Hand-over note: mobile two-armed robot for research labs

I visited a robotics group at an applied research institute. They want a dual-arm cobot on a wheeled platform, to fetch parts and assemble them at low stands while people walk about. Other labs ask for the same; plan on 24 a year.

What they need:
- Drive at 1 m/s, and move sideways along a stand without turning round. Floors are indoors and dry, with sills of up to 5 mm; the arms are folded in while driving.
- The base at most 950 mm wide and 1,350 mm long over everything at its sides. At most 320 kg empty, for their lift.
- 100 kg of parts on the deck.
- Each arm carries 4 kg, tool included, and works with its tool pointing down up to 800 mm ahead of its shoulder. No leads along the outside of the arms.
- One hand grips parts up to 70 mm wide with 100 N and feels when they seat. The other picks up screws and drives them to 2 N m. Both must see their work. The lab's own tools fit ISO 9409-1-50-4-M6.
- At full speed it stops by itself before it reaches someone's legs. If power fails, the arms must not drop.
- Four hours without mains. One person changes the battery.
- They write their own control software, so every arm axis must give open access to motor current and true joint angle.
- They want to exchange a failed joint in the lab.

This is a premium product: function comes before price, but money spent on tooling has to come back over a few dozen robots.

On our side: we build special machines to order. Press tools and injection moulds won't pay at this number, and our deburring drum doesn't take large sheets.

---

**What the loads come to**

With the tool pointing down, the arm stretched out level is the hardest case. Shoulder to tool axis is 429 + 411.5 + 88 = 928 mm. I estimate the moving links at 15 kg, centred 0.45 m out, so the shoulder needs 4 × 9.81 × 0.93 + 15 × 9.81 × 0.45 = about 103 N m. At the wrist, 4 kg acting 0.3 m away asks for 12 N m, plus a little for the links.

For the whole robot I set a budget of 255 kg. Adding up the pieces gives about 285 kg, so springs and brakes are sized for that.

**Moving sideways over sills**

Two driven wheels with idle casters are cheapest, but cannot move sideways. Mecanum wheels can, with four motors, but they run on rollers much smaller than the wheel, and a sill is a tall step for those. I choose four powered casters: a 128 mm wheel trailing 50 mm behind its steering axis, with a motor for each. That means eight motors. The wheel turns at 900 degrees/s, which gives 1.0 m/s, and a slip ring lets the fork swivel without end.

Four wheels on a rigid base would leave one in the air. Each caster therefore slides on four 16 mm shafts and carries its share on eight small springs, 134 N/mm a caster in front and 121 at the rear. A 5 mm sill under one wheel moves each suspension by about 5 / 4 = 1.25 mm; there is 3.2 mm of droop and 7.3 mm of bump. A full deck lowers the base by 1,000 / 510 = 2 mm.

**Two shoulders on one deck**

The pedestals stand 442 mm apart, and their tops tilt the arms 20 degrees outward. Level tops would be simpler and put no gravity load on the first axis. But an arm works badly in the column above that axis, and leaning tilts the column away from the space that both hands share. The price is 103 × sin 20° = 35 N m on J1, well within its 108.

With both arms out to one side, the centre of mass moves about 0.1 m from the middle. The nearest line of wheels is 255 − 50 = 205 mm away.

**One joint, in two drive sizes**

Finished cobot arms would save much work, but they rarely open their current loops, so I build the joints. A planetary gear with 3 arc minutes of play would let the tool wander 0.8 mm at full reach. A 100:1 strain-wave set avoids that and leaves room for a hollow shaft.

- J1 to J3: the 1.45 N m motor gives 1.45 × 100 × 0.75 = 109 N m, rated at 108.
- J4 to J6: 0.32 N m gives 24 N m.

Each joint has a crossed-roller output bearing and its own board, which reads one magnetic ring on the motor and one on the output. Power, bus and camera lead pass through the hollow shafts, so nothing outside an arm crosses a joint.

A friction disc brake would lengthen the joint. A sprung pin that falls between the four teeth of a star on the rotor is flat. The star sits on a tolerance ring that slips, in J1 to J3, at 2.2 × 100 = 220 N m, about twice the load, and so spares the reducer. The rotor may turn almost a quarter before the pin catches: under 0.9 degrees at the joint, or 15 mm at the tool from the shoulder alone, and more if the ring slips as the pin catches.

The output flange has keyholes. A joint is built and run in on the bench, set over six loose screws, turned 12 degrees against a dowel and tightened with a thin spanner.

**The two hands**

The gripper has a right- and left-hand ball screw of 2 mm lead behind a 20:30 gear pair. Its 0.065 N m motor gives 0.065 × 1.5 × 2π / 0.002 / 2 = 153 N a finger before friction, rated at 100. The pads open to 81 mm. A six-axis force sensor sits above it.

The screwdriver is 252 mm long. Hung under the flange, it would push the wrist up by all of that. Clamped 76 mm beside it, its tip is only 108 mm below the tool face. It then meets the J5 housing in part of J6's range, which the controller blocks.

**Stopping for people**

Four laser scanners, one in each corner, look out through the 37 mm gap between floor plate and skirt. Three, with a single one in the middle of the front, would leave a wedge up to 52 mm wide along each side to the safety edges, which act too late at full speed. From a corner, 363 mm off the middle, the view passes the low wall on the floor plate by going 11 mm outward over 103 mm. Halfway along the base it is 363 + 555 × 11 / 103 − 418 = 4 mm outside the edge, too little for a leg.

The wheel brakes give 4 × 10 / 0.064 = 625 N, so 385 kg laden stops from 1 m/s in 0.31 m. With 0.12 m of delay, 0.1 of tolerance and 0.2 for a foot ahead of its shin, that is 0.73 m. Brakes a tenth weaker would need 0.76, so the field reaches 0.85. A ring of safety edges covers the last approach to a stand, at 0.05 m/s.

**Making two dozen a year**

- **Joint housings and elbow pieces:** investment cast in A356, because round sections at right angles blend into each other. In a housing, the seats of reducer and output bearing are cut in one chucking.
- **Arm tubes:** turned from thick 6061 tube and shrunk 0.04 mm onto adapters and the elbow piece's spigot, with radial screws. Even the whole shoulder moment would put only 103 N m / 18.8 cm³ = 5.5 MPa on the upper arm's 84 mm waist. At the elbow end's screw holes it is about 20, and 6061-T6 stands some 95 in fatigue.
- **Covers and camera housings:** sintered PA12, which needs no mould.
- **Base:** a laser-cut 4.76 mm steel floor, a welded tube frame, and bent sheet for skirt and cabinet. Open edges of the large sheets are broken with a cutter, as they don't fit the drum.
- **Caster parts:** milled, turned, sawn or laser-cut aluminium, with a steel axle and coiled springs.
- **Joint internals and gripper:** mostly turned or milled aluminium; the rotor shafts are steel, with hardened and ground seats.
- **Bought:** motors, reducers, bearings, wheel brakes, scanners, sensors, battery, computer, drives and screwdriver.

**Building and servicing it**

The floor comes first, then casters, electrics, frame, deck, cabinet and pedestals. Each arm grows from its foot up and from its end module inward; the halves meet at the upper arm, where in-line plugs join the leads. The joint covers go on next, then the tools; the battery and the rear panel come last.

The battery slides in from the rear under two studs. To change it, one person takes out three panel screws and the panel's plug, four battery screws and the battery's own plug, and draws the 19 kg case onto a trolley as high as the floor plate.

**Check against the brief**

- **Speed and sideways travel:** met, 1.0 m/s, with no speed in hand.
- **5 mm sills:** missed from a standstill, to be tested rolling. With the arms folded in, the suspension has the travel, though barely if its bushes stick. But two laden wheels standing against a sill need 2 × 940 N × 0.025 m = 47 N m, and the four wheel motors peak at 4 × 9 = 36 N m, so the base must take it rolling. Wheel motors that peak above 12 N m must replace these, unless a run-up suits the lab, which we have to ask.
- **Base size:** met, 836 × 1,220 mm over the safety edges, of 950 × 1,350.
- **Mass:** met at the estimated 285 kg of 320, though over my own budget; to be weighed.
- **100 kg on the deck:** met if spread out: 981 N × 330 mm / 8 / 1,035 mm³ = 39 MPa in the deck, which yields at 140 or more. But the free strip between arm plate and cabinet is only 265 mm deep.
- **4 kg an arm:** met at 800 mm with the tool pointing down, where J2 needs about 103 × 800 / 928 = 89 of its 108 N m. At full stretch just 5 % is left at J2, and that rests on estimated link masses. With the gripper pointing outward the part lies 1.13 m from the shoulder, and almost nothing is left. The gripper and its sensor leave 2.1 kg for the part, the screwdriver 3.3 kg.
- **Reach:** met, 928 mm to the gripper's axis and at least 852 mm to the bit, whichever way it is turned.
- **No outside leads along the arms:** met.
- **Grip:** met, 81 mm for parts of 70, and 100 N even if friction takes a third of the 153, with the force sensor to feel a part seat.
- **Screws:** 2 N m is met. Picking up is met for magnetic screws only: no air line goes up the arm, so the vacuum nose is idle. A small vacuum pump on the driver bracket must feed it, through a sleeve that reaches 37 mm further down to the bit's tip, but stop before the torque peaks. Holding peak current for long would bring the end board's converter close to its temperature limit; the longest time allowed must be worked out.
- **Sight:** missed at the tips. A camera on each wrist finds the work from above, but the gripper's body hides its own fingertips, and the bit stands more than 40 degrees off the camera's axis, so the last move is made unseen. Both cameras must tilt toward the tips, the gripper's from further out; how far is to be worked out.
- **Tool flange:** met, ISO 9409-1-50-4-M6.
- **Stopping for people:** to be tested. The field's 0.85 m covers the 0.76 m that weak brakes need, all round the base. The test must include stops with the steering free, as it has no brake yet. How hard a moving arm may strike a passer-by isn't shown: its speeds and forces must be worked out to ISO/TS 15066 and measured.
- **Arms on power failure:** missed by the small drop above, after which every joint is held; how far the tool sinks is to be tested. Eight-toothed stars in J1 to J3 must halve it, once a trial shows that the pin still drops between their closer teeth at full speed; would 7 mm from the shoulder suit the lab?
- **Four hours:** to be tested; 48 V × 40 Ah allows 480 W on average. The 24 V equipment and open brakes take 144 + 4 × 19 + 12 × 2 = 244 W; the share of arms and wheels must be worked out, and the battery enlarged if it is over 236.
- **Battery change:** to be tested. It is work for one person. The rear panel carries a fan and six sensors, whose leads would tie it to the base; they end in one eight-way plug on its inside. The leads beyond have a bow that lets the panel come 150 mm out, where a hand reaches the plug, and then it can be laid aside.
- **Open axes:** met in hardware, with current and both angles read at every joint. The interface that hands them to the lab's software isn't shown, and must be specified with its data rate.
- **Joint exchange:** met for J1, J5 and J6. J2 to J4 also need an arm tube warmed to free its shrink fit, so for them the wish is missed. A sliding fit must replace the shrunk one; whether its radial screws hold without play is to be tested.
- **Cost:** not costed. Whether wax moulds for three housings and the elbow piece pay back over a few dozen robots must be worked out, against printed patterns.

Two weaknesses remain. The base has no dampers and bounces at about 7 Hz, so cameras should take their fix with the arms near the work. If a trial shows that it settles too slowly for assembly, each caster needs a damper. The steering has no brake, so with power off the base can still swing on its casters' trail. Each caster needs a sprung one of at least 625 / 4 × 0.05 = 8 N m, opened with its wheel's; room for it is still to be found, as motor and slip ring fill the can. 
J2's range would let an arm swing into the base, so the arm controller itself stops the arm short of it, whatever the lab's software asks.

**Open points**

- Steering brakes, wheel motors, brake stars, cameras, the screwdriver's suction and the arm tubes' fit hold up its release.
- None of these changes is in the model that follows.

design.py (build123d, millimetres) builds the pieces and their assembly, and ends with product, the parts list, where each made piece names the folder of its shop programs. Part 1 of 5:

FILE: design.py
"""Dual-arm mobile manipulator: two six-axis cobots on a base with four powered casters."""

import math
from functools import cache, wraps

from build123d import *


class Sizes:
    """A named set of sizes."""

    def __init__(self, **sizes):
        self.__dict__.update(sizes)


# ---- Screws, by thread diameter. Those that have no lock nut go in with a locking patch or compound.
PITCH = {3: 0.5, 4: 0.7, 5: 0.8, 6: 1, 8: 1.25, 10: 1.5, 16: 1.5}
CLEARANCE = {3: 3.4, 4: 4.5, 5: 5.5, 6: 6.6, 8: 9, 10: 11}
CAP_HEAD = {3: (5.5, 2.5), 4: (7, 3), 5: (8.5, 4), 6: (10, 5), 8: (13, 6), 10: (16, 8)}  # ISO 4762: head, key
HEX_HEAD = {3: (5.5, 2), 5: (8, 3.5)}  # ISO 4017: across flats, height
BUTTON_HEAD = {3: (5.7, 1.65, 2), 4: (7.6, 2.2, 2.5)}  # ISO 7380: head, height, key
SUNK_HEAD = 2.24  # ISO 10642: head over thread diameter
CLINCH = {3: (4.2, 6.3, 1.5), 4: (5.4, 7.9, 2)}  # self-clinching nuts: shank, body, height
LEAD_IN, PRESS, SNUG, SLIP, BOND = 0.5, 0.06, 0.02, 0.04, 0.08  # chamfer; on the diameter: interference of bushes, of bearings and pins, play, glue gap
SHRINK = 0.04  # interference of an arm's tube, which goes on warm
INNER_NIP, OUTER_NIP = 0.12, 0.2  # the gaps under an output bearing's two clamps; its rings may be 0.075 and 0.1 under their width

# ---- Arm: lengths, pose and ranges
FOOT_HEIGHT, UPPER_ARM, FOREARM, ELBOW_OFFSET = 54, 429, 411.5, 108
ARM_X, ARM_Y, ARM_LEAN, ARM_RISE = 221, -270, 20, 92  # middle of each foot; the rise is over the deck
POSE = {"left": (212, 9, -99, 11, -73, -30), "right": (199, 10, -121, -27, -109, 5)}
TRAVEL = (270, 180, 155, 180, 180, 270)
RATIO = 100
TOLERANCE_RING, SHAFT_FLAT, SOLENOID_EAR, V_RING = 0.5, 0.5, 2.5, 4.5


def drive_sizes(**given):
    """A joint's drive, with the levels of its stack, measured from the output face."""
    d = Sizes(**given)
    d.bearing_top = d.bearing_at + d.bearing[2]
    d.cup_at = d.bearing_top + d.clamp
    d.gear_top = d.cup_at + d.cup_length
    d.gear_at = d.gear_top - d.gear_width
    d.pilot_top = d.gear_top + d.pilot
    d.hub_at = d.gear_at - 7
    d.seal_at = d.gear_top - 2.5
    d.front_at = d.seal_at + d.seal_width + 1
    d.floor_top = d.front_at + d.ball[2]
    d.stack_at = d.floor_top + 0.5 + d.turns
    d.lid_at = d.stack_at + d.stack + d.turns + 0.5
    d.lid_top = d.lid_at + d.lid
    d.rear_at = d.lid_top - 1.5 - d.ball[2]
    d.star_at = d.lid_top + d.star_gap
    d.shaft_top = d.lid_top + d.brake_room
    d.tube_top = d.shaft_top + 1.5
    d.board_at = d.tube_top + 2
    d.board_flat = d.flat - 3.2
    d.grip = d.flange - 0.5
    d.hub_bore, d.shaft_end = d.ball[0] - 1, d.ball[0] - 2
    return d


# Drives of J1 to J3 and of J4 to J6. Bearings: bore, outside, width. Phases: pitch, hole in the board, lead. Encoders: the output's ring, and the motor's rim inside and outside
LARGE = drive_sizes(
    name="Large", flange=7, hex=(5, 20), ring_at=10.8, housing_at=14, bearing_at=15, bearing=(50, 80, 13), clamp=3,
    cup_d=62.5, cup_length=34, boss=(20, 42, 5), cup_pcd=31, cup_screw=(6, 20), gear_d=85, gear_width=10, pilot=12, tie_pcd=75, tie=(4, 55),
    ball=(25, 32, 4), seal_width=4, shaft_bore=18, rotor=(30, 42.8), stator=(43.6, 68), stack=18, turns=4, lid=4.5, flat=36.5,
    tube=(15.875, 1), tube_d=15.8, tube_at=12, star=(30, 39), solenoid=(19, 12), post_pcd=54, board_d=78, board_hole=15, phases=(6, 1.7, 3),
    encoders=(28, 34, 40), tracks=(11.5, 18.5), pin=(4, 16), star_width=4.76, star_gap=0.5, brake_room=6.5, post_screw=(3, 16),
    slip=2.2, watts=450, rated=108, peak=157, speed=180, size=25)
SMALL = drive_sizes(
    name="Small", flange=5, hex=(3, 14), ring_at=7.1, housing_at=10, bearing_at=10.5, bearing=(35, 60, 10), clamp=2,
    cup_d=43, cup_length=26.5, boss=(13.5, 29, 4), cup_pcd=21, cup_screw=(4, 14), gear_d=60, gear_width=6.5, pilot=9, tie_pcd=54, tie=(3, 40),
    ball=(17, 23, 4), seal_width=3, shaft_bore=12.2, rotor=(20, 28.2), stator=(29, 48), stack=10, turns=3, lid=3.5, flat=26.2,
    tube=(11.112, 0.8), tube_d=11, tube_at=9, star=(20, 26), solenoid=(14, 10), post_pcd=39, board_d=59, board_hole=10, phases=(4.8, 1.25, 2.3),
    encoders=(21, 24, 28.6), tracks=(9.1, 13.2), pin=(3, 12), star_width=3.04, star_gap=1, brake_room=5.5, post_screw=(3, 14),
    slip=0.4, watts=125, rated=24, peak=54, speed=225, size=17)
TIE_ANGLES, POST_ANGLES, LEAD_ANGLE, SPLINE_PIN, CUP_PIN = range(30, 390, 60), (25, 112, 240), 60, (120, 300), (30, 210)
DIAMOND_LAND, DIAMOND_WAIST = 0.3, 0.8  # of a diamond pin's diameter
BOARD_THICKNESS, POST_D = 1.6, 6.4
CARRIER_BASE, HEAT_BLOCK, HEAT_GAP, HEAT_PAD = 3, (-3.5, 7), 1, 1.2  # the block reaches from and to, past the posts' circle
WAVE_ROOM, WAVE_FREE, WAVE_SHEET = 0.7, 0.9, 0.2
# All sockets lie on top of a joint's board. The hollow shaft's: angle, and distance from the board's hole. The port's: back from the motor's flat, and aside
HUB_SOCKETS, PORT_SOCKETS = {"power": (154, 11), "bus": (263, 7)}, {"power": (4.7, -4.5), "bus": (16.7, -17)}
LEAD_TIE, TIE_AT, TIE_HOLES = (2.5, 1), 9, (15, 2.8)  # the tie's strap; its distance from the board's hole; pitch and size of its two holes
# Each pole of the arm's 48 V is three loose, fine-stranded FEP cores of 0.5 mm2; the bus is a twisted pair, the camera's lead a coaxial cable. A lead has its height over
# the board, and its place across its socket, in the hollow shaft (radius, angle), along the motor's flat and in an in-line plug
CORE_D = 1.3
CORES = [Sizes(d=CORE_D, finish="red plastic" if k > 0 else "black plastic", socket="power", height=0.7, pin=k, hub=(2.7, HUB_SOCKETS["power"][0] + 14 * k),
               flat=PORT_SOCKETS["power"][1] - k, plug=(3 - 1.5 * abs(k), math.copysign(1.5, k))) for k in range(-5, 6, 2)]
BUS = Sizes(d=1.6, finish="green plastic", socket="bus", height=2, pin=0, hub=(1.9, 280), flat=2.3, plug=(4.5, 0))
VIDEO = Sizes(d=1.8, finish="grey plastic", height=4.2, hub=(1.9, 15), flat=4.4, plug=(0, 6.5))
LEAD_PLUG, VIDEO_PLUG = (26, 13, 7), (3.6, 20)  # in-line plugs, mated

# Bolted faces between links: six screws, a pilot and a dowel
FACE_ANGLES, DOWEL_ANGLE, DOWEL, PILOT = (0, 45, 135, 180, 225, 315), 270, (4, 8), 2
KEYHOLE, KEYHOLE_TURN = {3: (3.2, 6.8), 5: (5.3, 9.8)}, 12  # a joint's flange: slot and eye, by thread; the turn from the one to the other
SHOULDER_FACE = Sizes(d=112, pcd=86, pilot=66, screw=LARGE.hex, grip=LARGE.grip, adapter=(102, 11), radial=(4, 10, 8))
ELBOW_FACE = Sizes(d=91, pcd=78, pilot=60, screw=LARGE.hex, grip=LARGE.grip)
ELBOW_PORT = Sizes(d=91, pcd=68, pilot=52, screw=LARGE.hex, grip=11, adapter=(82, 11), radial=(4, 10, 8))
WRIST_FACE = Sizes(d=69, pcd=53, pilot=42, screw=SMALL.hex, grip=SMALL.grip, adapter=(62, 8), radial=(3, 8, 8))

# Housings, about the point where the port's axis meets the joint's. The two slants are the levels of the
# silver ring's lower and upper edge, at the port's side and at the far side.
SHOULDER = Sizes(name="Shoulder", drive=LARGE, r=60, out=76, top=76, port=70, blend=6.5, taper=2, edge=5, low_slant=(63.5, 22), high_slant=(66.5, 40),
                 bore=96, collar=111, ring_pcd=88, ring_angles=range(0, 360, 30), output=SHOULDER_FACE, side=SHOULDER_FACE, band=1.2)
ELBOW = Sizes(name="Elbow", drive=LARGE, r=49.5, out=64, top=60, port=57, blend=4, taper=0.4, edge=4, low_slant=(50.5, 8), high_slant=(53, 21),
              bore=85.6, collar=95, ring_pcd=88, ring_angles=range(0, 360, 60), output=ELBOW_FACE, side=ELBOW_PORT, band=1.2)
WRIST = Sizes(name="Wrist", drive=SMALL, r=37.5, out=47, top=48, port=41, blend=3.3, taper=0.2, edge=4.5, low_slant=(38.5, -2), high_slant=(40.5, 11),
              bore=60.6, collar=70.6, ring_pcd=66, ring_angles=range(0, 360, 60), output=WRIST_FACE, side=WRIST_FACE, band=1)
JOINT_SIZES = (SHOULDER, SHOULDER, ELBOW, WRIST, WRIST, WRIST)
COVER_RIM, COVER_LIP, COVER_PLAY, COVER_ANGLES, O_RING = 3.8, 4, 0.3, range(45, 405, 90), 1.5
O_RING_DEPTH, PRY_NOTCH = 1.25, (6, 1.8)

FOOT_D, FOOT_RIM, FOOT_PCD, FOOT_SEAT, FOOT_POCKET, FOOT_ANGLES = 160, 7, 136, 13, 22, range(45, 405, 90)
GLAND_AT = (66, 25)  # radius and height of the gland's seat
LOCATOR, FOOT_PINS, PEDESTAL_PINS = (6, 12), (90, 270), ((0, -60), (0, 60))  # the dowels of feet, pedestals and tools
ELBOW_DROP, ELBOW_REACH, ELBOW_ENDS = ELBOW_OFFSET - ELBOW.out, 58, (94, 71)
UPPER_LENGTH, UPPER_ENDS, UPPER_WAIST, UPPER_BORE = UPPER_ARM - SHOULDER.port - ELBOW.port, (110, 89), 84, 76.2
FORE_LENGTH, FORE_ENDS, FORE_WAIST, FORE_BORE = FOREARM - ELBOW_REACH - WRIST.port, 68, 60, 50.8
UPPER_BAND, FORE_BAND, BAND_WALL, STRETCH = 14, 10, 1.2, 1.2
ARM_TIE, ARM_TIES = (3.6, 1.2), {"left": Sizes(at=55, d=62.8, turn=20, tail=60), "right": Sizes(at=180, d=FORE_WAIST, turn=240, tail=30)}  # the strap, and each forearm's tie

# ---- End module and camera, from the face under J6; the camera is on the -y side
END_D, END_LENGTH, END_BORE, END_ROOF, END_FLAT, TOOL_FACE = 72, 38, 62, 14, 34.5, 44
END_FITTINGS, BUTTON_ANGLES, SOCKET_ANGLES, END_SCREW_ANGLES = -21, (25, 55, 125, 155), (0, 180), (90, 210, 330)
END_BOARD_D, END_BOARD_HOLE, END_BOARD_AT, END_BOARD_POSTS, END_BOARD_PLUGS = 50, SMALL.board_hole, -19, ((15.5, 0), (-15.5, 0)), (40, 140)
END_BOARD_FEEDS, END_BOARD_MOUTHS = {"power": 270, "bus": 215}, (9.5, 22.5)  # the sockets of J6's leads; radius of their mouths, and of the tools'
CONVERTER, CONVERTER_AT, END_PAD, END_PAD_AT = (4, 5, 1.6), (-7.4, 16.3), (10, 9, 5), (-7, 17)  # the end board's 24 V converter chip, and the gap pad on it
TOOL_D, TOOL_PCD, TOOL_PILOT, TOOL_ANGLES, TOOL_PIN = 63, 50, 31.5, range(45, 405, 90), 0  # ISO 9409-1-50-4-M6
CAMERA_Y, CAMERA_SIZE, CAMERA_CORNER, CAMERA_TOP, CAMERA_BOTTOM, CAMERA_WALL = -63, (58, 46), 18, 5, -91, 2
HOOD_PAD, HOOD_PAD_AT, HOOD_CAPS, HOOD_CAP = (24, 11, 1), (-56, -23), (-6, 6), 6
HOOD_WINDOW = 33  # in the neck's wall toward the end module, which ends 1.7 thick beside it
SHELF_WIDTH, SHELF_LEGS, SHELF_WALL, SHELF_HOLE, CAMERA_PLUG = 46, (38.1, 31.75), 3.175, 7, -55
CAMERA_POSTS, CAMERA_SCREWS, SHELF_SCREWS = ((19, -62), (-19, -62)), ((9, -66), (-9, -66)), ((6, -11), (-6, -11))

# ---- Gripper, from the top of its body
SENSOR_HEIGHT, SENSOR_SPIGOT, COUPLER_D, COUPLER_HEIGHT, COUPLER_FLANGE, COUPLER_PCD = 30, (38, 12), 54, 46, (68, 5), 60.5
COUPLER_ANGLES, GRIP_DISC, GRIP_DISC_SCREWS = (90, 210, 330), (78, 8), [(x, y) for x in (-10, 10) for y in (-8, 8)]
SENSOR_PIN, DISC_PIN = (46, [0]), (COUPLER_PCD, [30])  # circle and angle of the dowels at the coupler's two ends
GRIP_LENGTH, GRIP_DEPTH, GRIP_HEIGHT, GRIP_CAP, GRIP_SEAM, GRIP_CHANNEL, GRIP_ROOF = 133, 58, 76, 11.5, 55.5, 42, 7.5
GRIP_MOTOR_Z, GRIP_SCREW_Z, GRIP_RODS, GRIP_WEB, GRIP_MOTOR = -22.5, -47.5, ((12.5, -64), (-12.5, -64)), (47, 51), (28, 70)
GRIP_CAP_SCREWS, GRIP_FACE_HOLES = [(y, z) for y in (-25, 25) for z in (-12, -45)], [(x, z) for x in (-41, -24, 24, 41) for z in (-4.5, -51.5)]
STRIP_SIZE, STRIP_SCREWS, STRIP_THICKNESS = (121, 13), (-48, 48), 1.52
GEAR_MODULE, PINION_TEETH, GEAR_TEETH, GEAR_WIDTH, GEAR_AT, BACKLASH, SCREW_LEAD = 1, 20, 30, 7, 58, 0.08, 2
SCREW_BEARING, PINION_HUB, MOTOR_SHAFT, MOTOR_FLAT = (5, 16, 5, 8.5), (14, 6), 5, 2
GEAR_BORE, GEAR_TURN, KEY, KEY_DEPTH = 6, 90 + 180 / GEAR_TEETH, (2, 2, 6), 1.2  # DIN 6885 key
JAW_SLEEVE, JAW_PLAY, JAW_SHUT, STOP_COLLAR, FINGER_PAD = (8.1, 12, 60), 0.3, 0.5, (8.2, 15), (40, 1.5)
JAW_WIDTH, JAW_TOP, JAW_BOTTOM, JAW_AT, JAW_STROKE, NUT_D = 17, -38, -78, 25.5, 40, 15
FINGER_BASE, FINGER_BLADE, FINGER_WIDTH, FINGER_RIB, FINGER_SCREWS = (28, 6), (7, 55), 22, 6, ((12.5, 7), (12.5, -7))

# ---- Screwdriver, from the tool face
DRIVER_OFFSET, DRIVER_ANGLE, DRIVER_D, DRIVER_NECK, DRIVER_TOP, DRIVER_TIP = 76, 200, 29, 26, 144, -108
BRACKET_PLATE, CLAMP_WIDTH, CLAMP_HEIGHT, CLAMP_DEPTH, CLAMP_GAP, CLAMP_SCREWS = 8, 42, 27, 18, 1, ((16.5, -15), (-16.5, -15))

# ---- Base
WIDTH, LENGTH, CORNER, DECK_TOP, DECK = 816, 1200, 40, 350, 3.04
SHEET, SKIRT_BOTTOM, SKIRT_INSET, SKIRT_FLANGE, SEAM_X, SEAM_GAP = 1.9, 216, 1, 28, 325, 0.8
FLOOR_TOP, FLOOR, BAND_BOTTOM, WAIST, WAIST_TOP = 179, 4.76, 127, (748, 904), 222
# The dark band is a ring of safety edges, 9 mm proud of the sensors' heads. They guard the last stretch to a station, where the base is held to 0.05 m/s.
# It stops within 5.1 mm of a touch: 2 to switch, 2.5 in the 50 ms of safety controller (15), drive (5) and brake (30), and 0.6 to brake.
EDGE_DEPTH, EDGE_PROUD = 20, 10  # their depth and travel
BAND_INSET = EDGE_DEPTH - EDGE_PROUD
FAN_Z, FAN_SIZE, FAN_HOLES, FAN_OPENING, GUARD_WIRE = 266.5, 92, 82.5, 90, 1.6  # 92 mm fan
SONAR_X, SONAR_D = (-291, -185, -79, 79, 185, 291), 11
PANEL_PLUG = (132, SHEET + LEAD_PLUG[2] / 2)  # the plug of an end panel's leads: its place along the panel, and its middle's distance from the panel's outside
SIDE_SONARS = (-390, -130, 130, 390)
CORNER_HOLES, CORNER_HOLE_ANGLE = (240, 277, 314), -12
FLOOR_SLOT = (167, 503, 200, 12)  # middle, length, width
EDGE_LEADS, CORNER_LEAD, EDGE_LEAD_Z = (77, 470), -25, 150  # along an end, a side and a corner's leg
FLOOR_BUSH_Y, FLOOR_BUSH = -210, 26  # the edges' leads rise here
# Four safety scanners hang head down behind the skirt's corners, and look all round through the gap under it, 198 over the floor. Each: place, and the way that it looks
SCANNERS, SCANNER_BODY, SCANNER_HEAD, SCANNER_AT = ((-363, -555, 225), (363, 555, 45), (-363, 555, 135), (363, -555, 315)), (80, 50), (56, 45), FLOOR_TOP + 2
SCANNER_TOP = SCANNER_AT + SCANNER_HEAD[1] + SCANNER_BODY[1]
SCANNER_BRACKET, SCANNER_SCREWS, SCANNER_FEET = (56, 38, 3.04), [(y, SCANNER_TOP - z) for y in (-18, 18) for z in (12, 38)], ((-66, -18), (-66, 18))  # bracket: width, foot, sheet
RAIL, RAIL_WALL, RAIL_X, RAIL_Y, CROSS_Y, BAR_HEIGHT = 38.1, 3.175, 355, 547, (120, 300), 19.05
POST, POSTS = 31.75, [(x, y) for x in (-RAIL_X, RAIL_X) for y in (-428, -175, 175, 428)]
FRAME_TOP = DECK_TOP - DECK
DECK_SCREWS = [(x, y) for x in (-RAIL_X, RAIL_X) for y in (-500, 0, 520)] + [(0, y) for y in (-RAIL_Y, *CROSS_Y, RAIL_Y)]
END_PANEL_SCREWS, SIDE_PANEL_SCREWS, CORNER_SCREW, FLANGE_SCREW = (-290, 0, 290), (-500, -120, 120, 500), 22, 18
ARM_PLATE, ARM_PLATE_Y, PORT_D, PORT_HOLE, PORT_DISC = (650, 270, 16), -260, 204, 56, 4.76
DECK_HOLE, BUSH_ROOM = 60, 70  # the hole for a cable bush, and the one round its flange
PORT_SCREWS = [(x, ARM_Y + y) for x in (-50, 50) for y in (-45, 45)]
PEDESTAL_FOOT, PEDESTAL_BOLTS, COLUMN, COLUMN_WALL, PEDESTAL_TOP = (154, 144, 8), [(x, y) for x in (-65, 65) for y in (-60, 60)], 82.55, 4.76, 12
COLUMN_HEIGHT = ARM_RISE - ARM_PLATE[2] - PEDESTAL_FOOT[2] - PEDESTAL_TOP / math.cos(math.radians(ARM_LEAN))
VALVE_AT, ANTENNA_AT = (-200, -158), (168, -160)
CABINET, CABINET_AT, TRAY_LIP = (704, 350, 226), (-52, 315), 28  # its right end and its back
CABINET_SCREWS, CABINET_ROWS, CABINET_END_SCREWS = (-330, -85, 255), (17, 208), (-120, 120)
CABINET_HOLE, CONTROLLER_AT = (0, 128), ((-172, -26), (172, -26))
SCREEN_AT, SCREEN_SIZE, STOP_AT, SWITCH_AT, CHARGE_AT, CABINET_FAN = (-125, 120), (170, 110), (250, 150), (170, 150), (90, 150), (-285, 120)
RELEASE_AT, PENDANT_AT, PENDANT = (315, 150), (22, 115), (60, 150, 28)

# Bought equipment: (width, depth, height), the places of its screws, their thread
# With the rear panel off, the battery slides in on the floor between two guides: its forks go under two studs, and its ears are screwed to the waist.
# The other cases on the floor pass the 87 mm opening behind a skirt panel.
BATTERY, BATTERY_WINDOW, BATTERY_GUIDE, BATTERY_PLAY = (300, 420, 100), (240, 340), (400, 15), 1.5  # the case; the floor's opening under it; a guide's length and height
BATTERY_STUDS, STUD, BATTERY_FORK = [(x, -BATTERY[1] / 2 - 10) for x in (-100, 100)], (7, 12), (26, 24)  # stud: neck, head
BATTERY_EAR, BATTERY_ROWS, BATTERY_GRIP = 165, (11, 32), (130, 35, 70)  # the screws' place and heights; grip: length, reach, height
BATTERY_PLUG, BATTERY_PLUG_AT, BATTERY_SOCKET = (48, 22, 60), (110, 72), 20
BATTERY_RUN = (140, 365, 292)  # its leads pass here, inboard of the rear right caster's guide shafts
CASE_HEIGHT = 80
SERVO_DRIVE = Sizes(box=(44, 130, CASE_HEIGHT), feet=[(0, -75), (0, 75)], screw=4)
COMPUTER = Sizes(box=(150, 230, CASE_HEIGHT), feet=[(0, -125), (0, 125)], screw=4)
POWER_UNIT = Sizes(box=(150, 170, CASE_HEIGHT), feet=[(0, -95), (0, 95)], screw=4)
AIR_PUMP = Sizes(box=(90, 60, CASE_HEIGHT), feet=[(-55, 0), (55, 0)], screw=4)
CONTROLLER = Sizes(box=(310, 250, 180), feet=[(x, y) for x in (-100, 100) for y in (-132, 132)], screw=4)
VALVE_BLOCK = Sizes(box=(70, 30, 26), feet=[(-45, 0), (45, 0)], screw=4)
SAFETY_UNIT = Sizes(box=(120, 100, CASE_HEIGHT), feet=[(0, -60), (0, 60)], screw=4)
STANDBY_PACK = Sizes(box=(80, 50, CASE_HEIGHT), feet=[(0, -35), (0, 35)], screw=4)
SERVO_DRIVES = [(x, y) for y in (-330, -100) for x in (-120, 120)]
BATTERY_AT, COMPUTER_AT, POWER_AT, PUMP_AT, SAFETY_AT, STANDBY_AT = (0, (WAIST[1] - BATTERY[1]) / 2), (-270, 0), (270, 40), (265, -130), (0, -90), (0, -310)
EAR = 2

# ---- Casters, about the steering axis on the floor; the wheel trails along +x
CASTERS = {"front left": (-255, -310, 180), "front right": (255, -310, 0), "rear left": (-255, 310, 180), "rear right": (255, 310, 0)}
WHEEL_D, TRAIL, TYRE_WIDTH, RIM_D, RIM_BORE, RIM_HALF, HUB_HALF, RIM_PCD = 128, 50, 36, 108, 96, 22, 30, 102
WHEEL_BEARING, WHEEL_BEARING_AT, AXLE_END, AXLE_FLAT, FORK_HALF, CHEEK = (17, 35, 10, 22.8), 18, 12, 5, 44, 9.53
BRAKE_D, BRAKE_WIDTH, BRAKE_PCD, BRAKE_ANGLES, BRAKE_DISC, BRAKE_SQUARE = 94, 20, 85, (90, 210, 330), (75, 3), 42
DISC_AT, DISC_PLAY, BRAKE_GAP = 1 - HUB_HALF, 0.15, 0.1  # the disc's place on its square, its play there, and the air on each side of it
FORK_AT, FORK_TOP, FORK_X, CHEEK_SCREWS = 155, 168, (-40, 60), (-26, 10, 46)
SLEW, SLEW_AT, SLEW_PCD, SLEW_SINK = (55, 120, 15), 169, (65, 105), (9.5, 5.4)  # RU85: eight M5 in the inner ring, eight counterbores in the outer
SLEW_ANGLES, CUP_ANGLES, FORK_ANGLES = range(0, 360, 45), range(0, 360, 90), range(45, 405, 90)
PLATE, PLATE_AT, PLATE_TOP = (150, 200), 183, 195
CAN_D, CAN_BORE, CAN_TOP, CAN_PCD, CAN_LID, CAN_PILOT = 145, 131, 261, 138, 6, 2.5
SLIP_RING, SLIP_FLANGE, SLIP_PCD, SLIP_ANGLES, SLIP_SHAFT, SLIP_BUSH = (31.8, 55), (54, 3), 44, (0, 120, 240), 12, 18
CUP_FLOOR, CUP_TOP, CUP_D, STEER_MAGNET, STEER_STACK, STEER_HUB = 205, 250, 128, (110, 122), (217, 28), (32, 60)
BRACKET, BRACKET_SIZE, RISER, RISER_Y, RISER_SCREWS = 9.53, (164, 252), (144, 19.05, 50.8), 116.5, (-54, 0, 54)
BRACKET_TOP, BRACKET_SCREWS = FLOOR_TOP + RISER[2] + BRACKET, [(x, y) for y in (-RISER_Y, RISER_Y) for x in RISER_SCREWS]
SPRING_PLACES, SPRING_D, SPRING_BOLT = [(x, y) for y in (-88, 88) for x in range(-36, 37, 24)], 16, 50
DROOP, BUMP = 3.175, 7.3  # a module's travel down and up from where it rides with the deck empty
FRONT_SPRING, REAR_SPRING = Sizes(name="Front spring", wire=2.4, coils=8, free=42), Sizes(name="Spring", wire=2.2, coils=6, free=42)
SPRING_SEAT, SPRING_LENGTH = BRACKET_TOP + DROOP - SPRING_BOLT, SPRING_BOLT - BRACKET - DROOP
GUIDES, GUIDE_NECK, GUIDE_TOP = [(x, y) for y in (-76, 76) for x in (-62, 62)], 12, 283
GUIDE_BUSH, BUSH_FLANGE, BUSH_PCD, BUSH_ANGLES = (16, 28, 70), (37, 48, 6), 38, range(45, 405, 90)  # the sizes of an LMKC16L; its flange: square, round, thick
BUSH_END = (GUIDE_BUSH[2] - BUSH_FLANGE[2]) / 2
WHEEL_OPENING = (-83, 116, 102)  # from, to, half width: the module comes out downward when its spring bolts are out
HOMING_AT = (-52, 52)  # the fork's long corners pass under it
HOMING_LEAD = ((HOMING_AT[0] - 6, PLATE_AT - 2), (-78, PLATE_AT - 2), (-92, PLATE_TOP + 10))  # x, z: it rises inside the floor's opening, clear of its edge at full droop
SIX = range(0, 360, 60)


# ================================================================ Features
HOLES = []


def piece(make):
    """Builds a piece once, and keeps the list of its holes with it."""
    @cache
    @wraps(make)
    def built(*sizes):
        HOLES.clear()
        part = make(*sizes)
        part.holes = list(HOLES)
        return part
    return built


def polar(radius, angle):
    return radius * math.cos(math.radians(angle)), radius * math.sin(math.radians(angle))


def on_face(points, z, down=False):
    """Places on a level face; each one's z points out of the work."""
    return [Pos(x, y, z) * Rot(180 * down, 0, 0) for x, y in points]


def on_circle(pcd, angles, z, down=False):
    return on_face([polar(pcd / 2, a) for a in angles], z, down)


def on_rim(radius, angles, z):
    return [Rot(0, 0, a) * Pos(radius, 0, z) * Rot(0, 90, 0) for a in angles]


def on_end(points, x, way):
    """Places (y, z) on a face that looks along x."""
    return [Pos(x, y, z) * Rot(0, 90 * way, 0) for y, z in points]


def on_side(points, y, way):
    """Places (x, z) on a face that looks along y."""
    return [Pos(x, y, z) * Rot(-90 * way, 0, 0) for x, z in points]


def half_section(*corners, bows={}):
    """Half of a round piece: corners are (diameter, z) or (diameter, z, chamfer); bows gives the radius of the side after a corner."""
    spots = [Vector(c[0] / 2, c[1]) for c in corners]
    ends = [[p + (q - p).normalized() * (c[2] if len(c) > 2 else 0) for q in (spots[k - 1], spots[(k + 1) % len(spots)])] for k, (p, c) in enumerate(zip(spots, corners))]
    with BuildSketch(Plane.XZ) as sketch:
        with BuildLine():
            for k, (before, after) in enumerate(ends):
                onward = ends[(k + 1) % len(ends)][0]
                if len(corners[k]) > 2:
                    Line(before, after)
                RadiusArc(after, onward, bows[k]) if k in bows else Line(after, onward)
        make_face()
    return sketch.sketch


def outline(plane, *corners):
    """A flat shape: corners are (x, y) or (x, y, radius)."""
    with BuildSketch() as sketch:
        Polygon(*(c[:2] for c in corners), align=None)
        for x, y, radius in (c for c in corners if len(c) > 2):
            fillet(sketch.vertices().sort_by_distance((x, y, 0))[0], radius)
    face = sketch.face()
    return plane * (face if face.normal_at().Z > 0 else -face)


def hole(places, *section, **sizes):
    """Cuts a hole with this half section, from its mouth down, at each place."""
    cutter = revolve(half_section((0, 0), *section), Axis.Z, mode=Mode.PRIVATE)
    with Locations(*places):
        add(cutter, mode=Mode.SUBTRACT)
    HOLES.extend(dict(at=tuple(p.position), out=tuple(Plane(p).z_dir), **sizes) for p in places)


def drill_point(d, depth):
    return (d, -depth), (0, -depth - 0.3 * d)


def drilled(places, d, depth, blind=False):
    hole(places, (d, 0), *(drill_point(d, depth) if blind else ((d, -depth), (0, -depth))), d=d, depth=depth, through=not blind)


def clearance(places, thread, depth):
    drilled(places, CLEARANCE[thread], depth)


def countersunk(places, thread, depth):
    d, mouth = CLEARANCE[thread], SUNK_HEAD * thread
    hole(places, (mouth, 0), (d, (d - mouth) / 2), (d, -depth), (0, -depth), d=d, depth=depth, through=True, sink=mouth)


def tapped(places, thread, depth, through=False, pitch=None):
    pitch = pitch or PITCH[thread]
    core, drill = round(thread - pitch, 1), depth if through else depth + 2 * pitch
    end = [(0, -depth)] if through else [(core, -depth), *drill_point(core, drill)]
    hole(places, (thread, 0), (thread, -depth), *end, d=core, depth=drill, through=through, tap=thread, pitch=pitch, tap_depth=depth)


def reamed(places, d, depth, through=False):
    pilot, drill = round(d - (0.2 if d <= 13 else 0.5), 1), depth if through else depth + 0.6
    end = [(0, -depth)] if through else [(pilot, -depth), *drill_point(pilot, drill)]
    hole(places, (d, 0), (d, -depth), *end, d=pilot, depth=drill, through=through, ream=d, ream_depth=depth)


def sleeve(bore, outside, z, height, edge=0.0):
    """The half section of a plain ring."""
    corners = ((bore, z), (outside, z), (outside, z + height), (bore, z + height))
    return half_section(*((*c, edge) if edge and c[0] else c for c in corners))


@piece
def make_ring(bore, outside, height, z=0, edge=0):
    with BuildPart() as part:
        revolve(sleeve(bore, outside, z, height, edge), Axis.Z)
    return part.part


# ================================================================ Standard parts
def key_socket(z, across, depth):
    return Plane.XY.offset(z - depth) * Face(Wire.make_polygon([polar(across / math.sqrt(3), a) for a in SIX]))


@piece
def make_cap_screw(thread, length):
    head, key = CAP_HEAD[thread]
    with BuildPart() as part:
        revolve(half_section((0, -length), (thread, -length, 0.1 * thread), (thread, 0), (head, 0), (head, thread, 0.08 * thread), (0, thread)), Axis.Z)
        extrude(key_socket(thread, key, 0.55 * thread), thread, mode=Mode.SUBTRACT)
    return part.part


@piece
def make_sunk_screw(thread, length):
    head = SUNK_HEAD * thread
    with BuildPart() as part:
        revolve(half_section((0, -length), (thread, -length, 0.1 * thread), (thread, (thread - head) / 2), (head, 0), (0, 0)), Axis.Z)
        extrude(key_socket(0, 0.65 * thread, 0.42 * thread), thread, mode=Mode.SUBTRACT)
    return part.part


@piece
def make_button_screw(thread, length):
    head, height, key = BUTTON_HEAD[thread]
    with BuildPart() as part:
        revolve(half_section((0, -length), (thread, -length, 0.1 * thread), (thread, 0), (head, 0), (head, 0.15 * height), (0.5 * head, height), (0, height)), Axis.Z)
        extrude(key_socket(height, key, 0.65 * height), thread, mode=Mode.SUBTRACT)
    return part.part


@piece
def make_hex_screw(thread, length):
    across, height = HEX_HEAD[thread]
    with BuildPart() as part:
        revolve(half_section((0, -length), (thread, -length, 0.1 * thread), (thread, 0), (0, 0)), Axis.Z)
        extrude(key_socket(0, across, 0), height)
    return part.part


@piece
def make_tapping_screw():
    with BuildPart() as part:  # 2.9 x 13, pan head
        revolve(half_section((0, -13), (0.6, -13), (2.9, -10.7), (2.9, 0), (5.6, 0), (5.6, 2.4, 1), (0, 2.4)), Axis.Z)
    return part.part


@piece
def make_shoulder_screw():
    with BuildPart() as part:  # ISO 7379, 8 x 50 with M6
        revolve(half_section((0, -SPRING_BOLT - 9), (6, -SPRING_BOLT - 9, 0.6), (6, -SPRING_BOLT), (8, -SPRING_BOLT), (8, 0), (13, 0), (13, 5.5, 0.5), (0, 5.5)), Axis.Z)
        extrude(key_socket(5.5, 4, 3.3), 5, mode=Mode.SUBTRACT)
    return part.part


@piece
def make_dowel(d, length):
    with BuildPart() as part:
        revolve(sleeve(0, d, 0, length, 0.1 * d), Axis.Z)
    return part.part


@piece
def make_diamond_pin(d, length):
    """The lower half is round. The upper half bears on two lands along y, and is relieved along x."""
    head, land, waist = d - SNUG, DIAMOND_LAND * d / 2, DIAMOND_WAIST * d / 2
    flank = math.sqrt(head * head / 4 - land * land)
    with BuildPart() as part:
        revolve(half_section((0, 0), (d, 0, 0.1 * d), (d, length / 2), (head, length / 2), (head, length, 0.1 * d), (0, length)), Axis.Z)
        for way in (-1, 1):
            relief = [(way * x, y) for x, y in ((waist, 0), (2 * land - waist, 2 * flank), (d, 2 * flank), (d, -2 * flank), (2 * land - waist, -2 * flank))]
            extrude(outline(Plane.XY.offset(length / 2), *relief), length / 2, mode=Mode.SUBTRACT)
    return part.part


def dowel_seats(places, size):
    reamed(places, size[0] - SNUG, size[1] / 2 + 0.5)


def dowel_holes(places, size, through=None):
    reamed(places, size[0] + SNUG, through or size[1] / 2 + 0.5, through=bool(through))


@piece
def make_lock_nut():
    with BuildPart() as part:  # ISO 7040, M6
        extrude(key_socket(0, 10, 0), 5.2)
        revolve(half_section((0, 5.2), (9.4, 5.2), (9.4, 7, 0.7), (0, 7)), Axis.Z)
        Hole(3)
    return part.part


@piece
def make_clinch_nut(thread):
    shank, body, height = CLINCH[thread]
    with BuildPart() as part:
        revolve(half_section((thread, -0.9), (shank, -0.9), (shank, 0), (body, 0), (body, height), (thread, height)), Axis.Z)
    return part.part


def clinch_holes(places, thread, depth):
    drilled(places, CLINCH[thread][0], depth)


def far_side(places, thickness):
    """The same places, on the other face of a sheet."""
    return [p * Pos(0, 0, -thickness) * Rot(180, 0, 0) for p in places]


@piece
def make_cable_bush(hole_d, bore, length):
    """Rubber, 3 % over its hole; its flange stands on z = 0."""
    outside = round(1.03 * hole_d, 1)
    with BuildPart() as part:
        revolve(half_section((bore, -length, 0.3), (outside, -length, 0.3), (outside, 0), (outside + 3, 0), (outside + 3, 1), (bore, 1, 0.5)), Axis.Z)
    return part.part


@piece
def make_o_ring(j):
    with BuildPart() as part:
        Torus((o_ring_bore(j) + O_RING) / 2, O_RING / 2)
    return part.part


def race_split(bearing):
    """The outside of a bearing's inner ring: its fourth size, if it has one."""
    return bearing[3] if len(bearing) > 3 else round(bearing[0] + 0.4 * (bearing[1] - bearing[0]), 1)


def make_inner_race(bearing):
    return make_ring(bearing[0], race_split(bearing), bearing[2], 0, 0.2)


def make_outer_race(bearing):
    return make_ring(race_split(bearing) + 0.5, bearing[1], bearing[2], 0, 0.2)


@piece
def make_rotor_race(bearing, outer):
    bore, outside, width = bearing
    back, land, crest = (outside, race_split(bearing) + 0.5, outside - 1.8) if outer else (bore, race_split(bearing), outside - 2)
    with BuildPart() as part:
        revolve(half_section((back, 0, 0.2), (land, 0, 0.2), (land, 0.25 * width), (crest, 0.5 * width), (land, 0.75 * width), (land, width, 0.2), (back, width, 0.2)), Axis.Z)
    return part.part


# ================================================================ Arm joints
def face_screws(face, z, down=False):
    return on_circle(face.pcd, FACE_ANGLES, z, down)


def face_threads(face, at):
    """The tapped holes and the dowel's hole of a bolted face."""
    thread, length = face.screw
    tapped([at * p for p in face_screws(face, 0)], thread, length - face.grip + 1.75 * PITCH[thread])
    dowel_seats([at * p for p in on_circle(face.pcd, [DOWEL_ANGLE], 0)], DOWEL)


def face_holes(face, thickness):
    """The holes of what is screwed to such a face."""
    clearance(face_screws(face, thickness), face.screw[0], thickness)
    dowel_holes(on_circle(face.pcd, [DOWEL_ANGLE], 0, down=True), DOWEL, thickness)


def port_frame(j):
    return Location(Plane((j.port, 0, 0), x_dir=(0, 1, 0), z_dir=(1, 0, 0)))


def slant(j, levels, shift=0.0):
    near, far = levels
    return Plane((0, 0, (near + far) / 2 + shift), x_dir=(2 * j.r, 0, near - far), z_dir=(far - near, 0, 2 * j.r))


def barrel(j):
    """The outside of a joint: straight round the gearing, drawn in toward the cover's rounded edge."""
    d, top_d, foot, crown = 2 * j.r, 2 * (j.r - j.taper), j.drive.housing_at - j.out, j.top - j.edge
    return half_section((0, foot), (d, foot), (d, j.high_slant[1] - 1), (top_d, crown), (top_d - 2 * j.edge, j.top), (0, j.top), bows={3: -j.edge})


def cover_screws(j, z):
    return on_circle((j.bore + j.collar) / 2, COVER_ANGLES, z)


def diamond_pins(pcd, angles, z):
    """Places for the pins of a part that a pilot centres: their lands take the torque, and along the radius the holes may stray."""
    return [Rot(0, 0, a) * Pos(pcd / 2, 0, z) for a in angles]


def spline_pins(j):
    return diamond_pins(j.drive.tie_pcd, SPLINE_PIN, j.drive.gear_at - j.out)


def cup_pins(d):
    return diamond_pins(d.cup_pcd, CUP_PIN, d.bearing_top - INNER_NIP)


def o_ring_bore(j):
    return round(2 * j.bore - 5) / 2


@piece
def make_housing_blank(j):
    """The solid outside of a housing: barrel and port, blended, and the collar that the cover goes over."""
    foot = j.drive.housing_at - j.out
    with BuildPart() as part:
        Cylinder(j.r, 6 * j.r, rotation=(0, 0, 180))
        with BuildSketch(Plane.YZ):
            Circle(j.side.d / 2)
        extrude(amount=2 * j.port)
        fillet([e for e in part.edges() if e.geom_type not in (GeomType.CIRCLE, GeomType.LINE)], j.blend)
        split(bisect_by=Plane.YZ.offset(j.port), keep=Keep.BOTTOM)
        split(bisect_by=Plane.XY.offset(foot), keep=Keep.TOP)
        split(bisect_by=slant(j, j.low_slant), keep=Keep.BOTTOM)
        revolve(sleeve(0, j.collar, foot + 1, j.top - COVER_RIM - foot - 1), Axis.Z)
    return part.part


def housing_bore(j):
    """Bearing seat from below; from above the room for the motor, and one seat that centres both the circular spline and the motor's sleeve, whose heat it takes."""
    d = j.drive
    foot, top, way, seat, pilot = d.housing_at - j.out, j.top - COVER_RIM, d.cup_d + 5.5, d.bearing[1] - SNUG, d.gear_d + SLIP
    return half_section((0, foot), (seat + 2 * LEAD_IN, foot), (seat, foot + LEAD_IN), (seat, d.bearing_top - j.out), (way, d.bearing_top - j.out),
                        (way, d.gear_at - j.out), (pilot, d.gear_at - j.out), (pilot, d.pilot_top - j.out), (j.bore, d.pilot_top - j.out + (j.bore - d.gear_d) / 2),
                        (j.bore, top - 0.3), (j.bore + 0.6, top), (0, top))


@piece
def make_port_core(j):
    """The hollow of the port, which opens into the motor's room above the gearing."""
    with BuildPart() as part:
        with BuildSketch(Plane.YZ.offset(j.bore / 2 + 4)):
            Circle(j.side.pilot / 2 - 3)
        extrude(amount=j.port)
        with BuildSketch(Plane.YZ.offset(j.bore / 4)):
            Circle(j.side.pilot / 2 - 3)
            split(bisect_by=Plane.XZ.offset(j.out - j.drive.gear_top - 1), keep=Keep.BOTTOM)
        extrude(amount=j.port)
    return part.part


@piece
def make_housing(j):
    d, blank, core = j.drive, make_housing_blank(j), make_port_core(j)
    with BuildPart() as part:
        add(blank)
        revolve(housing_bore(j), Axis.Z, mode=Mode.SUBTRACT)
        add(core, mode=Mode.SUBTRACT)
        with BuildSketch(Plane(port_frame(j))):
            Circle(j.side.pilot / 2)
        extrude(amount=-PILOT - 0.5, mode=Mode.SUBTRACT)
        face_threads(j.side, port_frame(j))
        tapped(on_circle(j.ring_pcd, j.ring_angles, d.housing_at - j.out, down=True), 3, 6)
        tapped(on_circle(d.tie_pcd, TIE_ANGLES, d.gear_at - j.out), d.tie[0], 8.5)
        dowel_seats(spline_pins(j), d.pin)
        tapped(cover_screws(j, j.top - COVER_RIM), 3, 5)
    return part.part


@piece
def make_trim_ring(j):
    with BuildPart() as part:
        revolve(barrel(j), Axis.Z)
        split(bisect_by=slant(j, j.low_slant, COVER_PLAY), keep=Keep.TOP)
        split(bisect_by=slant(j, j.high_slant), keep=Keep.BOTTOM)
        Cylinder(j.collar / 2 + COVER_PLAY, 3 * j.top, mode=Mode.SUBTRACT)
        with BuildSketch(slant(j, j.low_slant)):  # a notch to pry the cover off
            with Locations((0, j.r)):
                Rectangle(PRY_NOTCH[0], j.r)
        extrude(amount=PRY_NOTCH[1], mode=Mode.SUBTRACT)
    return part.part


@piece
def make_cover(j):
    seat, lip, groove, recess = j.top - COVER_RIM, j.bore - 0.5, j.bore - 2 * O_RING_DEPTH, 1.55 * j.r
    with BuildPart() as part:
        revolve(barrel(j), Axis.Z)
        split(bisect_by=slant(j, j.high_slant), keep=Keep.TOP)
        # the inside, with a lip that goes into the housing and carries the O-ring
        revolve(half_section((0, -j.top), (j.collar + 2 * COVER_PLAY, -j.top), (j.collar + 2 * COVER_PLAY, seat), (lip, seat), (lip, seat - 0.9), (groove, seat - 0.9), (groove, seat - 3),
                             (lip, seat - 3), (lip, seat - COVER_LIP, 0.3), (groove - 2.4, seat - COVER_LIP), (groove - 2.4, j.top - 2.2), (0, j.top - 2.2)), Axis.Z, mode=Mode.SUBTRACT)
        revolve(half_section((0, j.top - 0.5), (recess - 2, j.top - 0.5), (recess, j.top), (0, j.top)), Axis.Z, mode=Mode.SUBTRACT)
        with BuildSketch(Plane.XY.offset(seat + 2)):
            with PolarLocations((j.bore + j.collar) / 4 + 4, len(COVER_ANGLES), COVER_ANGLES[0]):
                SlotCenterToCenter(8, 6.6)
        extrude(amount=COVER_RIM, mode=Mode.SUBTRACT)
        clearance(cover_screws(j, seat + 2), 3, 2)
    return part.part


def flange_slots(face):
    """The width of each kind of slot, and the angles at which such slots end."""
    return (KEYHOLE[face.screw[0]][0], FACE_ANGLES), (DOWEL[0] + SLIP, [DOWEL_ANGLE])

@piece
def make_flange(j):
    """The output flange: its hub carries the flexspline, and ends short of the bearing's inner ring, so the clamp plate nips that.
    Its keyholes go over the link's six screws, which stand one turn loose; the whole joint is turned against the dowel, and a thin spanner tightens them under the seam band."""
    d, face = j.drive, j.output
    seat, shoulder, bore, step, hub_top = d.bearing[0] + 0.01, race_split(d.bearing) - 3, d.tube_d - PRESS / 2, d.bearing_top - INNER_NIP, d.cup_at + d.boss[2] - 0.5
    eye = KEYHOLE[face.screw[0]][1]
    with BuildPart() as part:
        revolve(half_section((d.tube[0] + 12, -PILOT), (face.pilot - SLIP, -PILOT, LEAD_IN), (face.pilot - SLIP, 0), (face.d, 0, 0.3), (face.d, d.grip, LEAD_IN),
                             (face.pcd - eye - 1, d.grip), (face.pcd - eye - 2, d.flange), (shoulder, d.flange),
                             (shoulder, d.bearing_at), (seat, d.bearing_at), (seat, step, LEAD_IN), (d.boss[0] - SLIP, step), (d.boss[0] - SLIP, hub_top, 0.3),
                             (bore, hub_top, 0.3), (bore, d.tube_at), (d.tube[0] - 2 * d.tube[1], d.tube_at), (d.tube[0] - 2 * d.tube[1], d.tube_at - 2)), Axis.Z)
        with BuildSketch():
            for width, angles in flange_slots(face):
                for angle in angles:
                    SlotArc(Edge.make_circle(face.pcd / 2, start_angle=angle, end_angle=angle + KEYHOLE_TURN), width)
        extrude(amount=d.grip, mode=Mode.SUBTRACT)
        drilled(on_circle(face.pcd, [a + KEYHOLE_TURN for a in FACE_ANGLES], 0, down=True), eye, d.grip)
        tapped(on_circle(d.cup_pcd, SIX, step), d.cup_screw[0], d.cup_screw[1] - d.clamp - d.boss[2] + 1.5 * PITCH[d.cup_screw[0]])
        dowel_seats(cup_pins(d), d.pin)
    return part.part


@piece
def make_bearing_ring(j):
    """Clamps the output bearing's outer ring in the housing: its spigot bears on that ring alone, and its rim stays clear of the housing, on a bead of sealant."""
    d = j.drive
    bore, outside, spigot, rim = race_split(d.bearing) - 2, 2 * j.r - 0.4, d.bearing[1] - 0.1, d.housing_at - OUTER_NIP
    with BuildPart() as part:
        revolve(half_section((bore, d.ring_at, 0.3), (outside, d.ring_at, 0.3), (outside, rim), (spigot, rim), (spigot, d.bearing_at, 0.3),
                             (spigot - 8, d.bearing_at), (spigot - 9, d.bearing_at - 0.5), (bore, d.bearing_at - 0.5)), Axis.Z)
        countersunk(on_circle(j.ring_pcd, j.ring_angles, d.ring_at, down=True), 3, rim - d.ring_at)
    return part.part


def make_band(seat, proud, width):
    """Drawn slack, 1 to 2 % under the seat that it is stretched over."""
    return make_ring(seat - STRETCH, seat + 2 * proud, width - 0.3, 0.3)


def make_seam_band(j):
    return make_band(j.output.d, j.band, j.drive.ring_at - 0.5)


def make_cable_tube(d):
    """Ground and pressed into the flange, so that the encoder's ring on its end runs true."""
    return make_ring(d.tube[0] - 2 * d.tube[1], d.tube_d, d.tube_top - d.tube_at, d.tube_at)


@piece
def make_clamp_plate(d):
    with BuildPart() as part:
        revolve(sleeve(d.boss[0] + 0.1, race_split(d.bearing) - 3, d.bearing_top, d.clamp, 0.3), Axis.Z)
        clearance(on_circle(d.cup_pcd, SIX, d.cup_at), d.cup_screw[0], d.clamp)
        dowel_holes(on_circle(d.cup_pcd, CUP_PIN, d.cup_at), d.pin, d.clamp)
    return part.part


@piece
def make_flexspline(d):
    bore, boss, thickness = d.boss
    with BuildPart() as part:
        revolve(half_section((bore, d.cup_at), (boss, d.cup_at), (boss, d.cup_at + 0.5), (d.cup_d, d.cup_at + 0.5), (d.cup_d, d.gear_top - 0.5), (d.cup_d - 1.2, d.gear_top - 0.5),
                             (d.cup_d - 1.2, d.cup_at + 1.1), (boss, d.cup_at + 1.1), (boss, d.cup_at + thickness), (bore, d.cup_at + thickness)), Axis.Z)
        clearance(on_circle(d.cup_pcd, SIX, d.cup_at + thickness), d.cup_screw[0], thickness)
        drilled(on_circle(d.cup_pcd, CUP_PIN, d.cup_at + thickness), d.pin[0] + SNUG, thickness)
    return part.part


@piece
def make_circular_spline(d):
    with BuildPart() as part:
        revolve(sleeve(d.cup_d + 0.1, d.gear_d, d.gear_at, d.gear_width, 0.3), Axis.Z)
        clearance(on_circle(d.tie_pcd, TIE_ANGLES, d.gear_top), d.tie[0], d.gear_width)
        drilled(on_circle(d.tie_pcd, SPLINE_PIN, d.gear_top), d.pin[0] + SNUG, d.gear_width)
    return part.part


def hub_screw(d, radius):
    return on_rim(radius, [0], (d.hub_at + d.gear_at) / 2)


@piece
def make_wave_generator(d):
    """Bonded to the shaft with retaining compound; a set screw in its hub bears on the shaft's flat."""
    bore, outside, hub = d.hub_bore, d.cup_d - 1.3, d.ball[1] + 7
    with BuildPart() as part:
        revolve(half_section((bore, d.hub_at), (hub, d.hub_at), (hub, d.gear_at), (outside, d.gear_at, 0.3), (outside, d.gear_top - 0.5), (hub, d.gear_top - 0.5),
                             (hub, d.seal_at - 0.5), (bore, d.seal_at - 0.5)), Axis.Z)
        drilled(hub_screw(d, hub / 2), 3, (hub - bore) / 2 + 0.5)
    return part.part


@piece
def make_tube_seal(d):
    """A V-ring, stretched on the cable tube. Its lip is pressed on the end of the rotor shaft, and keeps the grease from the board."""
    bore, foot, lip = round(0.97 * d.tube_d, 1), d.hub_at - V_RING, d.shaft_bore + 1
    with BuildPart() as part:
        revolve(half_section((bore, foot), (bore + 6, foot), (bore + 6, foot + 2), (bore + 1.5, foot + 2), (lip + 1.6, d.hub_at - 0.3), (lip + 0.8, d.hub_at + 0.15), (lip, d.hub_at), (bore, foot + 2.6)), Axis.Z)
    return part.part


@piece
def make_motor_sleeve(d):
    """Holds the lip seal, the front bearing and the stator; the cables pass its flat."""
    outside, seal, seat, boss, top = d.gear_d, d.ball[1] - SNUG, d.ball[1] + SNUG, d.ball[1] + 5, d.lid_at + 1
    with BuildPart() as part:
        revolve(half_section((seal, d.seal_at, 0.3), (boss, d.seal_at, 0.3), (boss, d.gear_top), (outside, d.gear_top, LEAD_IN), (outside, top, 0.3), (d.stator[1] + BOND, top, 0.3),
                             (d.stator[1] + BOND, d.stack_at), (d.stator[1] - 2, d.stack_at), (d.stator[1] - 2, d.floor_top), (seat, d.floor_top, 0.3), (seat, d.front_at),
                             (seal - 2.4, d.front_at), (seal - 2.4, d.front_at - 1), (seal, d.front_at - 1)), Axis.Z)
        split(bisect_by=Plane.YZ.offset(d.flat), keep=Keep.BOTTOM)
        clearance(on_circle(d.tie_pcd, TIE_ANGLES, top), d.tie[0], top - d.gear_top)
    return part.part


def phase_places(d, z):
    """The motor's three leads rise straight from its winding to the board."""
    return [Rot(0, 0, LEAD_ANGLE) * Pos(d.post_pcd / 2, k * d.phases[0], z) for k in (-1, 0, 1)]


@piece
def make_motor_lid(d):
    """The rear bearing slides in it against a wave washer; it carries brake and board."""
    outside, seat, spigot, shoulder = d.gear_d - 0.4, d.ball[1] + SNUG, d.stator[1] + BOND - SLIP, d.rear_at + d.ball[2] + WAVE_ROOM
    with BuildPart() as part:
        revolve(half_section((seat, d.rear_at, 0.3), (seat + 5, d.rear_at, 0.3), (seat + 5, d.lid_at), (spigot, d.lid_at, 0.3), (spigot, d.lid_at + 1), (outside, d.lid_at + 1),
                             (outside, d.lid_top, 0.3), (seat - 2.4, d.lid_top), (seat - 2.4, shoulder), (seat, shoulder)), Axis.Z)
        split(bisect_by=Plane.YZ.offset(d.flat), keep=Keep.BOTTOM)
        clearance(on_circle(d.tie_pcd, TIE_ANGLES, d.lid_top), d.tie[0], d.lid - 1)
        tapped(on_circle(d.post_pcd, POST_ANGLES, d.lid_top) + on_face(solenoid_ears(d), d.lid_top), 3, d.lid, through=True)
        drilled(phase_places(d, d.lid_top), d.phases[2] + 0.5, d.lid)
    return part.part


@piece
def make_wave_washer(d):
    """Three waves, at their free height."""
    crest, rise = d.rear_at + d.ball[2] + WAVE_ROOM - WAVE_SHEET, WAVE_FREE - WAVE_SHEET
    rims = [Spline(*((*polar(size / 2, a), crest - rise * math.sin(math.radians(1.5 * a)) ** 2) for a in range(0, 360, 15)), periodic=True) for size in (d.ball[1] - 2.4, d.ball[1] - 0.2)]
    with BuildPart() as part:
        extrude(Face.make_surface_from_curves(*(rim.edge() for rim in rims)), WAVE_SHEET, dir=(0, 0, 1))
    return part.part


def shaft_seats(d):
    """What is ground on the rotor shaft, as (diameter, from, to): for wave generator, seal and front bearing, magnets, rear bearing and brake."""
    journal = d.ball[0] + 0.01  # k5
    return ((d.hub_bore - SNUG, d.hub_at, d.seal_at - 0.5), (journal, d.seal_at - 0.5, d.floor_top), (d.rotor[0] - BOND, d.stack_at, d.rear_at - 1),
            (journal, d.rear_at, d.star_at), (d.shaft_end - SLIP, d.star_at, d.shaft_top))


def shaft_section(d, stock=0.0):
    hub, journal, seat, _, end = (size + 2 * stock for size, start, stop in shaft_seats(d))
    collar, shoulder, edge = d.rotor[0] + 3, d.ball[0] + 2, 0.2 + stock
    return half_section((d.shaft_bore, d.hub_at, 0.2), (hub, d.hub_at, edge), (hub, d.seal_at - 0.5), (journal, d.seal_at - 0.5, 0.25), (journal, d.floor_top), (shoulder, d.floor_top),
                        (shoulder, d.floor_top + 1), (collar, d.floor_top + 1), (collar, d.stack_at), (seat, d.stack_at), (seat, d.rear_at - 1, edge), (shoulder, d.rear_at - 1),
                        (shoulder, d.rear_at), (journal, d.rear_at), (journal, d.star_at, edge), (end, d.star_at), (end, d.shaft_top, edge), (d.shaft_bore, d.shaft_top, 0.2))


@piece
def make_rotor_shaft(d):
    with BuildPart() as part:
        revolve(shaft_section(d), Axis.Z)
        with Locations((d.hub_bore / 2 - SHAFT_FLAT, 0, d.hub_at + 1)):
            Box(2, d.hub_bore, 5, align=(Align.MIN, Align.CENTER, Align.MIN), mode=Mode.SUBTRACT)
    return part.part


@piece
def make_stator(d):
    (bore, outside), top = d.stator, d.stack_at + d.stack
    with BuildPart() as part:
        revolve(sleeve(bore, outside, d.stack_at, d.stack), Axis.Z)
        for z in (d.stack_at - d.turns, top):  # end turns
            revolve(sleeve(bore + 1.5, outside - 3.5, z, d.turns, 1), Axis.Z)
    return part.part


def make_rotor(d):
    return make_ring(*d.rotor, d.stack, d.stack_at)


def make_lip_seal(d):
    return make_ring(d.ball[0] + 0.02, d.ball[1], d.seal_width, d.seal_at)


@piece
def make_brake_star(d):
    """A holding brake: the motor stops the joint before the pin falls in. The star sits on a tolerance ring, which holds twice the outstretched arm's load.
    If the supply fails at speed it slips, under the reducer's momentary limit (284 N m at size 25, 108 at size 17)."""
    hub, tips = d.star
    with BuildPart() as part:
        with BuildSketch():
            for angle in (45, 135):
                RectangleRounded(tips - 0.6, 5, 1, rotation=angle)
            Circle(hub / 2)
        extrude(amount=d.star_width)
        reamed([Pos(0, 0, d.star_width)], d.shaft_end + 2 * TOLERANCE_RING, d.star_width, through=True)
    return part.part


def make_tolerance_ring(d):
    return make_ring(d.shaft_end - SLIP - SNUG, d.shaft_end + 2 * TOLERANCE_RING + SNUG, d.star_width, d.star_at)


def solenoid_ears(d):
    return [(-d.star[1] / 2 - 5, way * (d.solenoid[1] / 2 + 3.4)) for way in (-1, 1)]


@piece
def make_solenoid(d):
    """Drawn with its pin pulled back; without current a spring sends the pin 3 mm out, between the star's teeth."""
    front, (ear_x, ear_y) = -d.star[1] / 2 - 2, solenoid_ears(d)[1]
    with BuildPart() as part:
        with Locations((front, 0, d.lid_top)):
            Box(*d.solenoid, 6.5, align=(Align.MAX, Align.CENTER, Align.MIN))
        with BuildSketch(Plane.XY.offset(d.lid_top)):
            with Locations((ear_x, 0)):
                SlotCenterToCenter(2 * ear_y, 6, rotation=90)
        extrude(amount=SOLENOID_EAR)
        with BuildSketch(Plane.YZ.offset(front)):
            with Locations((0, d.star_at + d.star_width / 2)):
                Circle(1.5)
        extrude(amount=1.5)
        clearance(on_face(solenoid_ears(d), d.lid_top + SOLENOID_EAR), 3, SOLENOID_EAR)
    return part.part


@piece
def make_motor_encoder(d):
    """A steel cup with the magnetic track on its rim, well outside the output's ring."""
    foot, bore, (_, inside, outside) = d.star_at + d.star_width + 0.3, d.shaft_end + SLIP, d.encoders
    with BuildPart() as part:
        revolve(half_section((bore, foot), (outside, foot), (outside, d.tube_top), (inside, d.tube_top), (inside, d.shaft_top), (bore, d.shaft_top)), Axis.Z)
    return part.part


def make_output_encoder(d):
    return make_ring(d.tube_d + SLIP, d.encoders[0], 1.2, d.tube_top - 1.2)


def heat_block(d, z):
    """The patch under the board's bridge."""
    inner, outer = (d.post_pcd / 2 + reach for reach in HEAT_BLOCK)
    half = 1.5 * d.phases[0]
    return outline(Plane(Pos(0, 0, z) * Rot(0, 0, LEAD_ANGLE)), *((x, y, 1) for x, y in ((inner, -half), (outer, -half), (outer, half), (inner, half))))
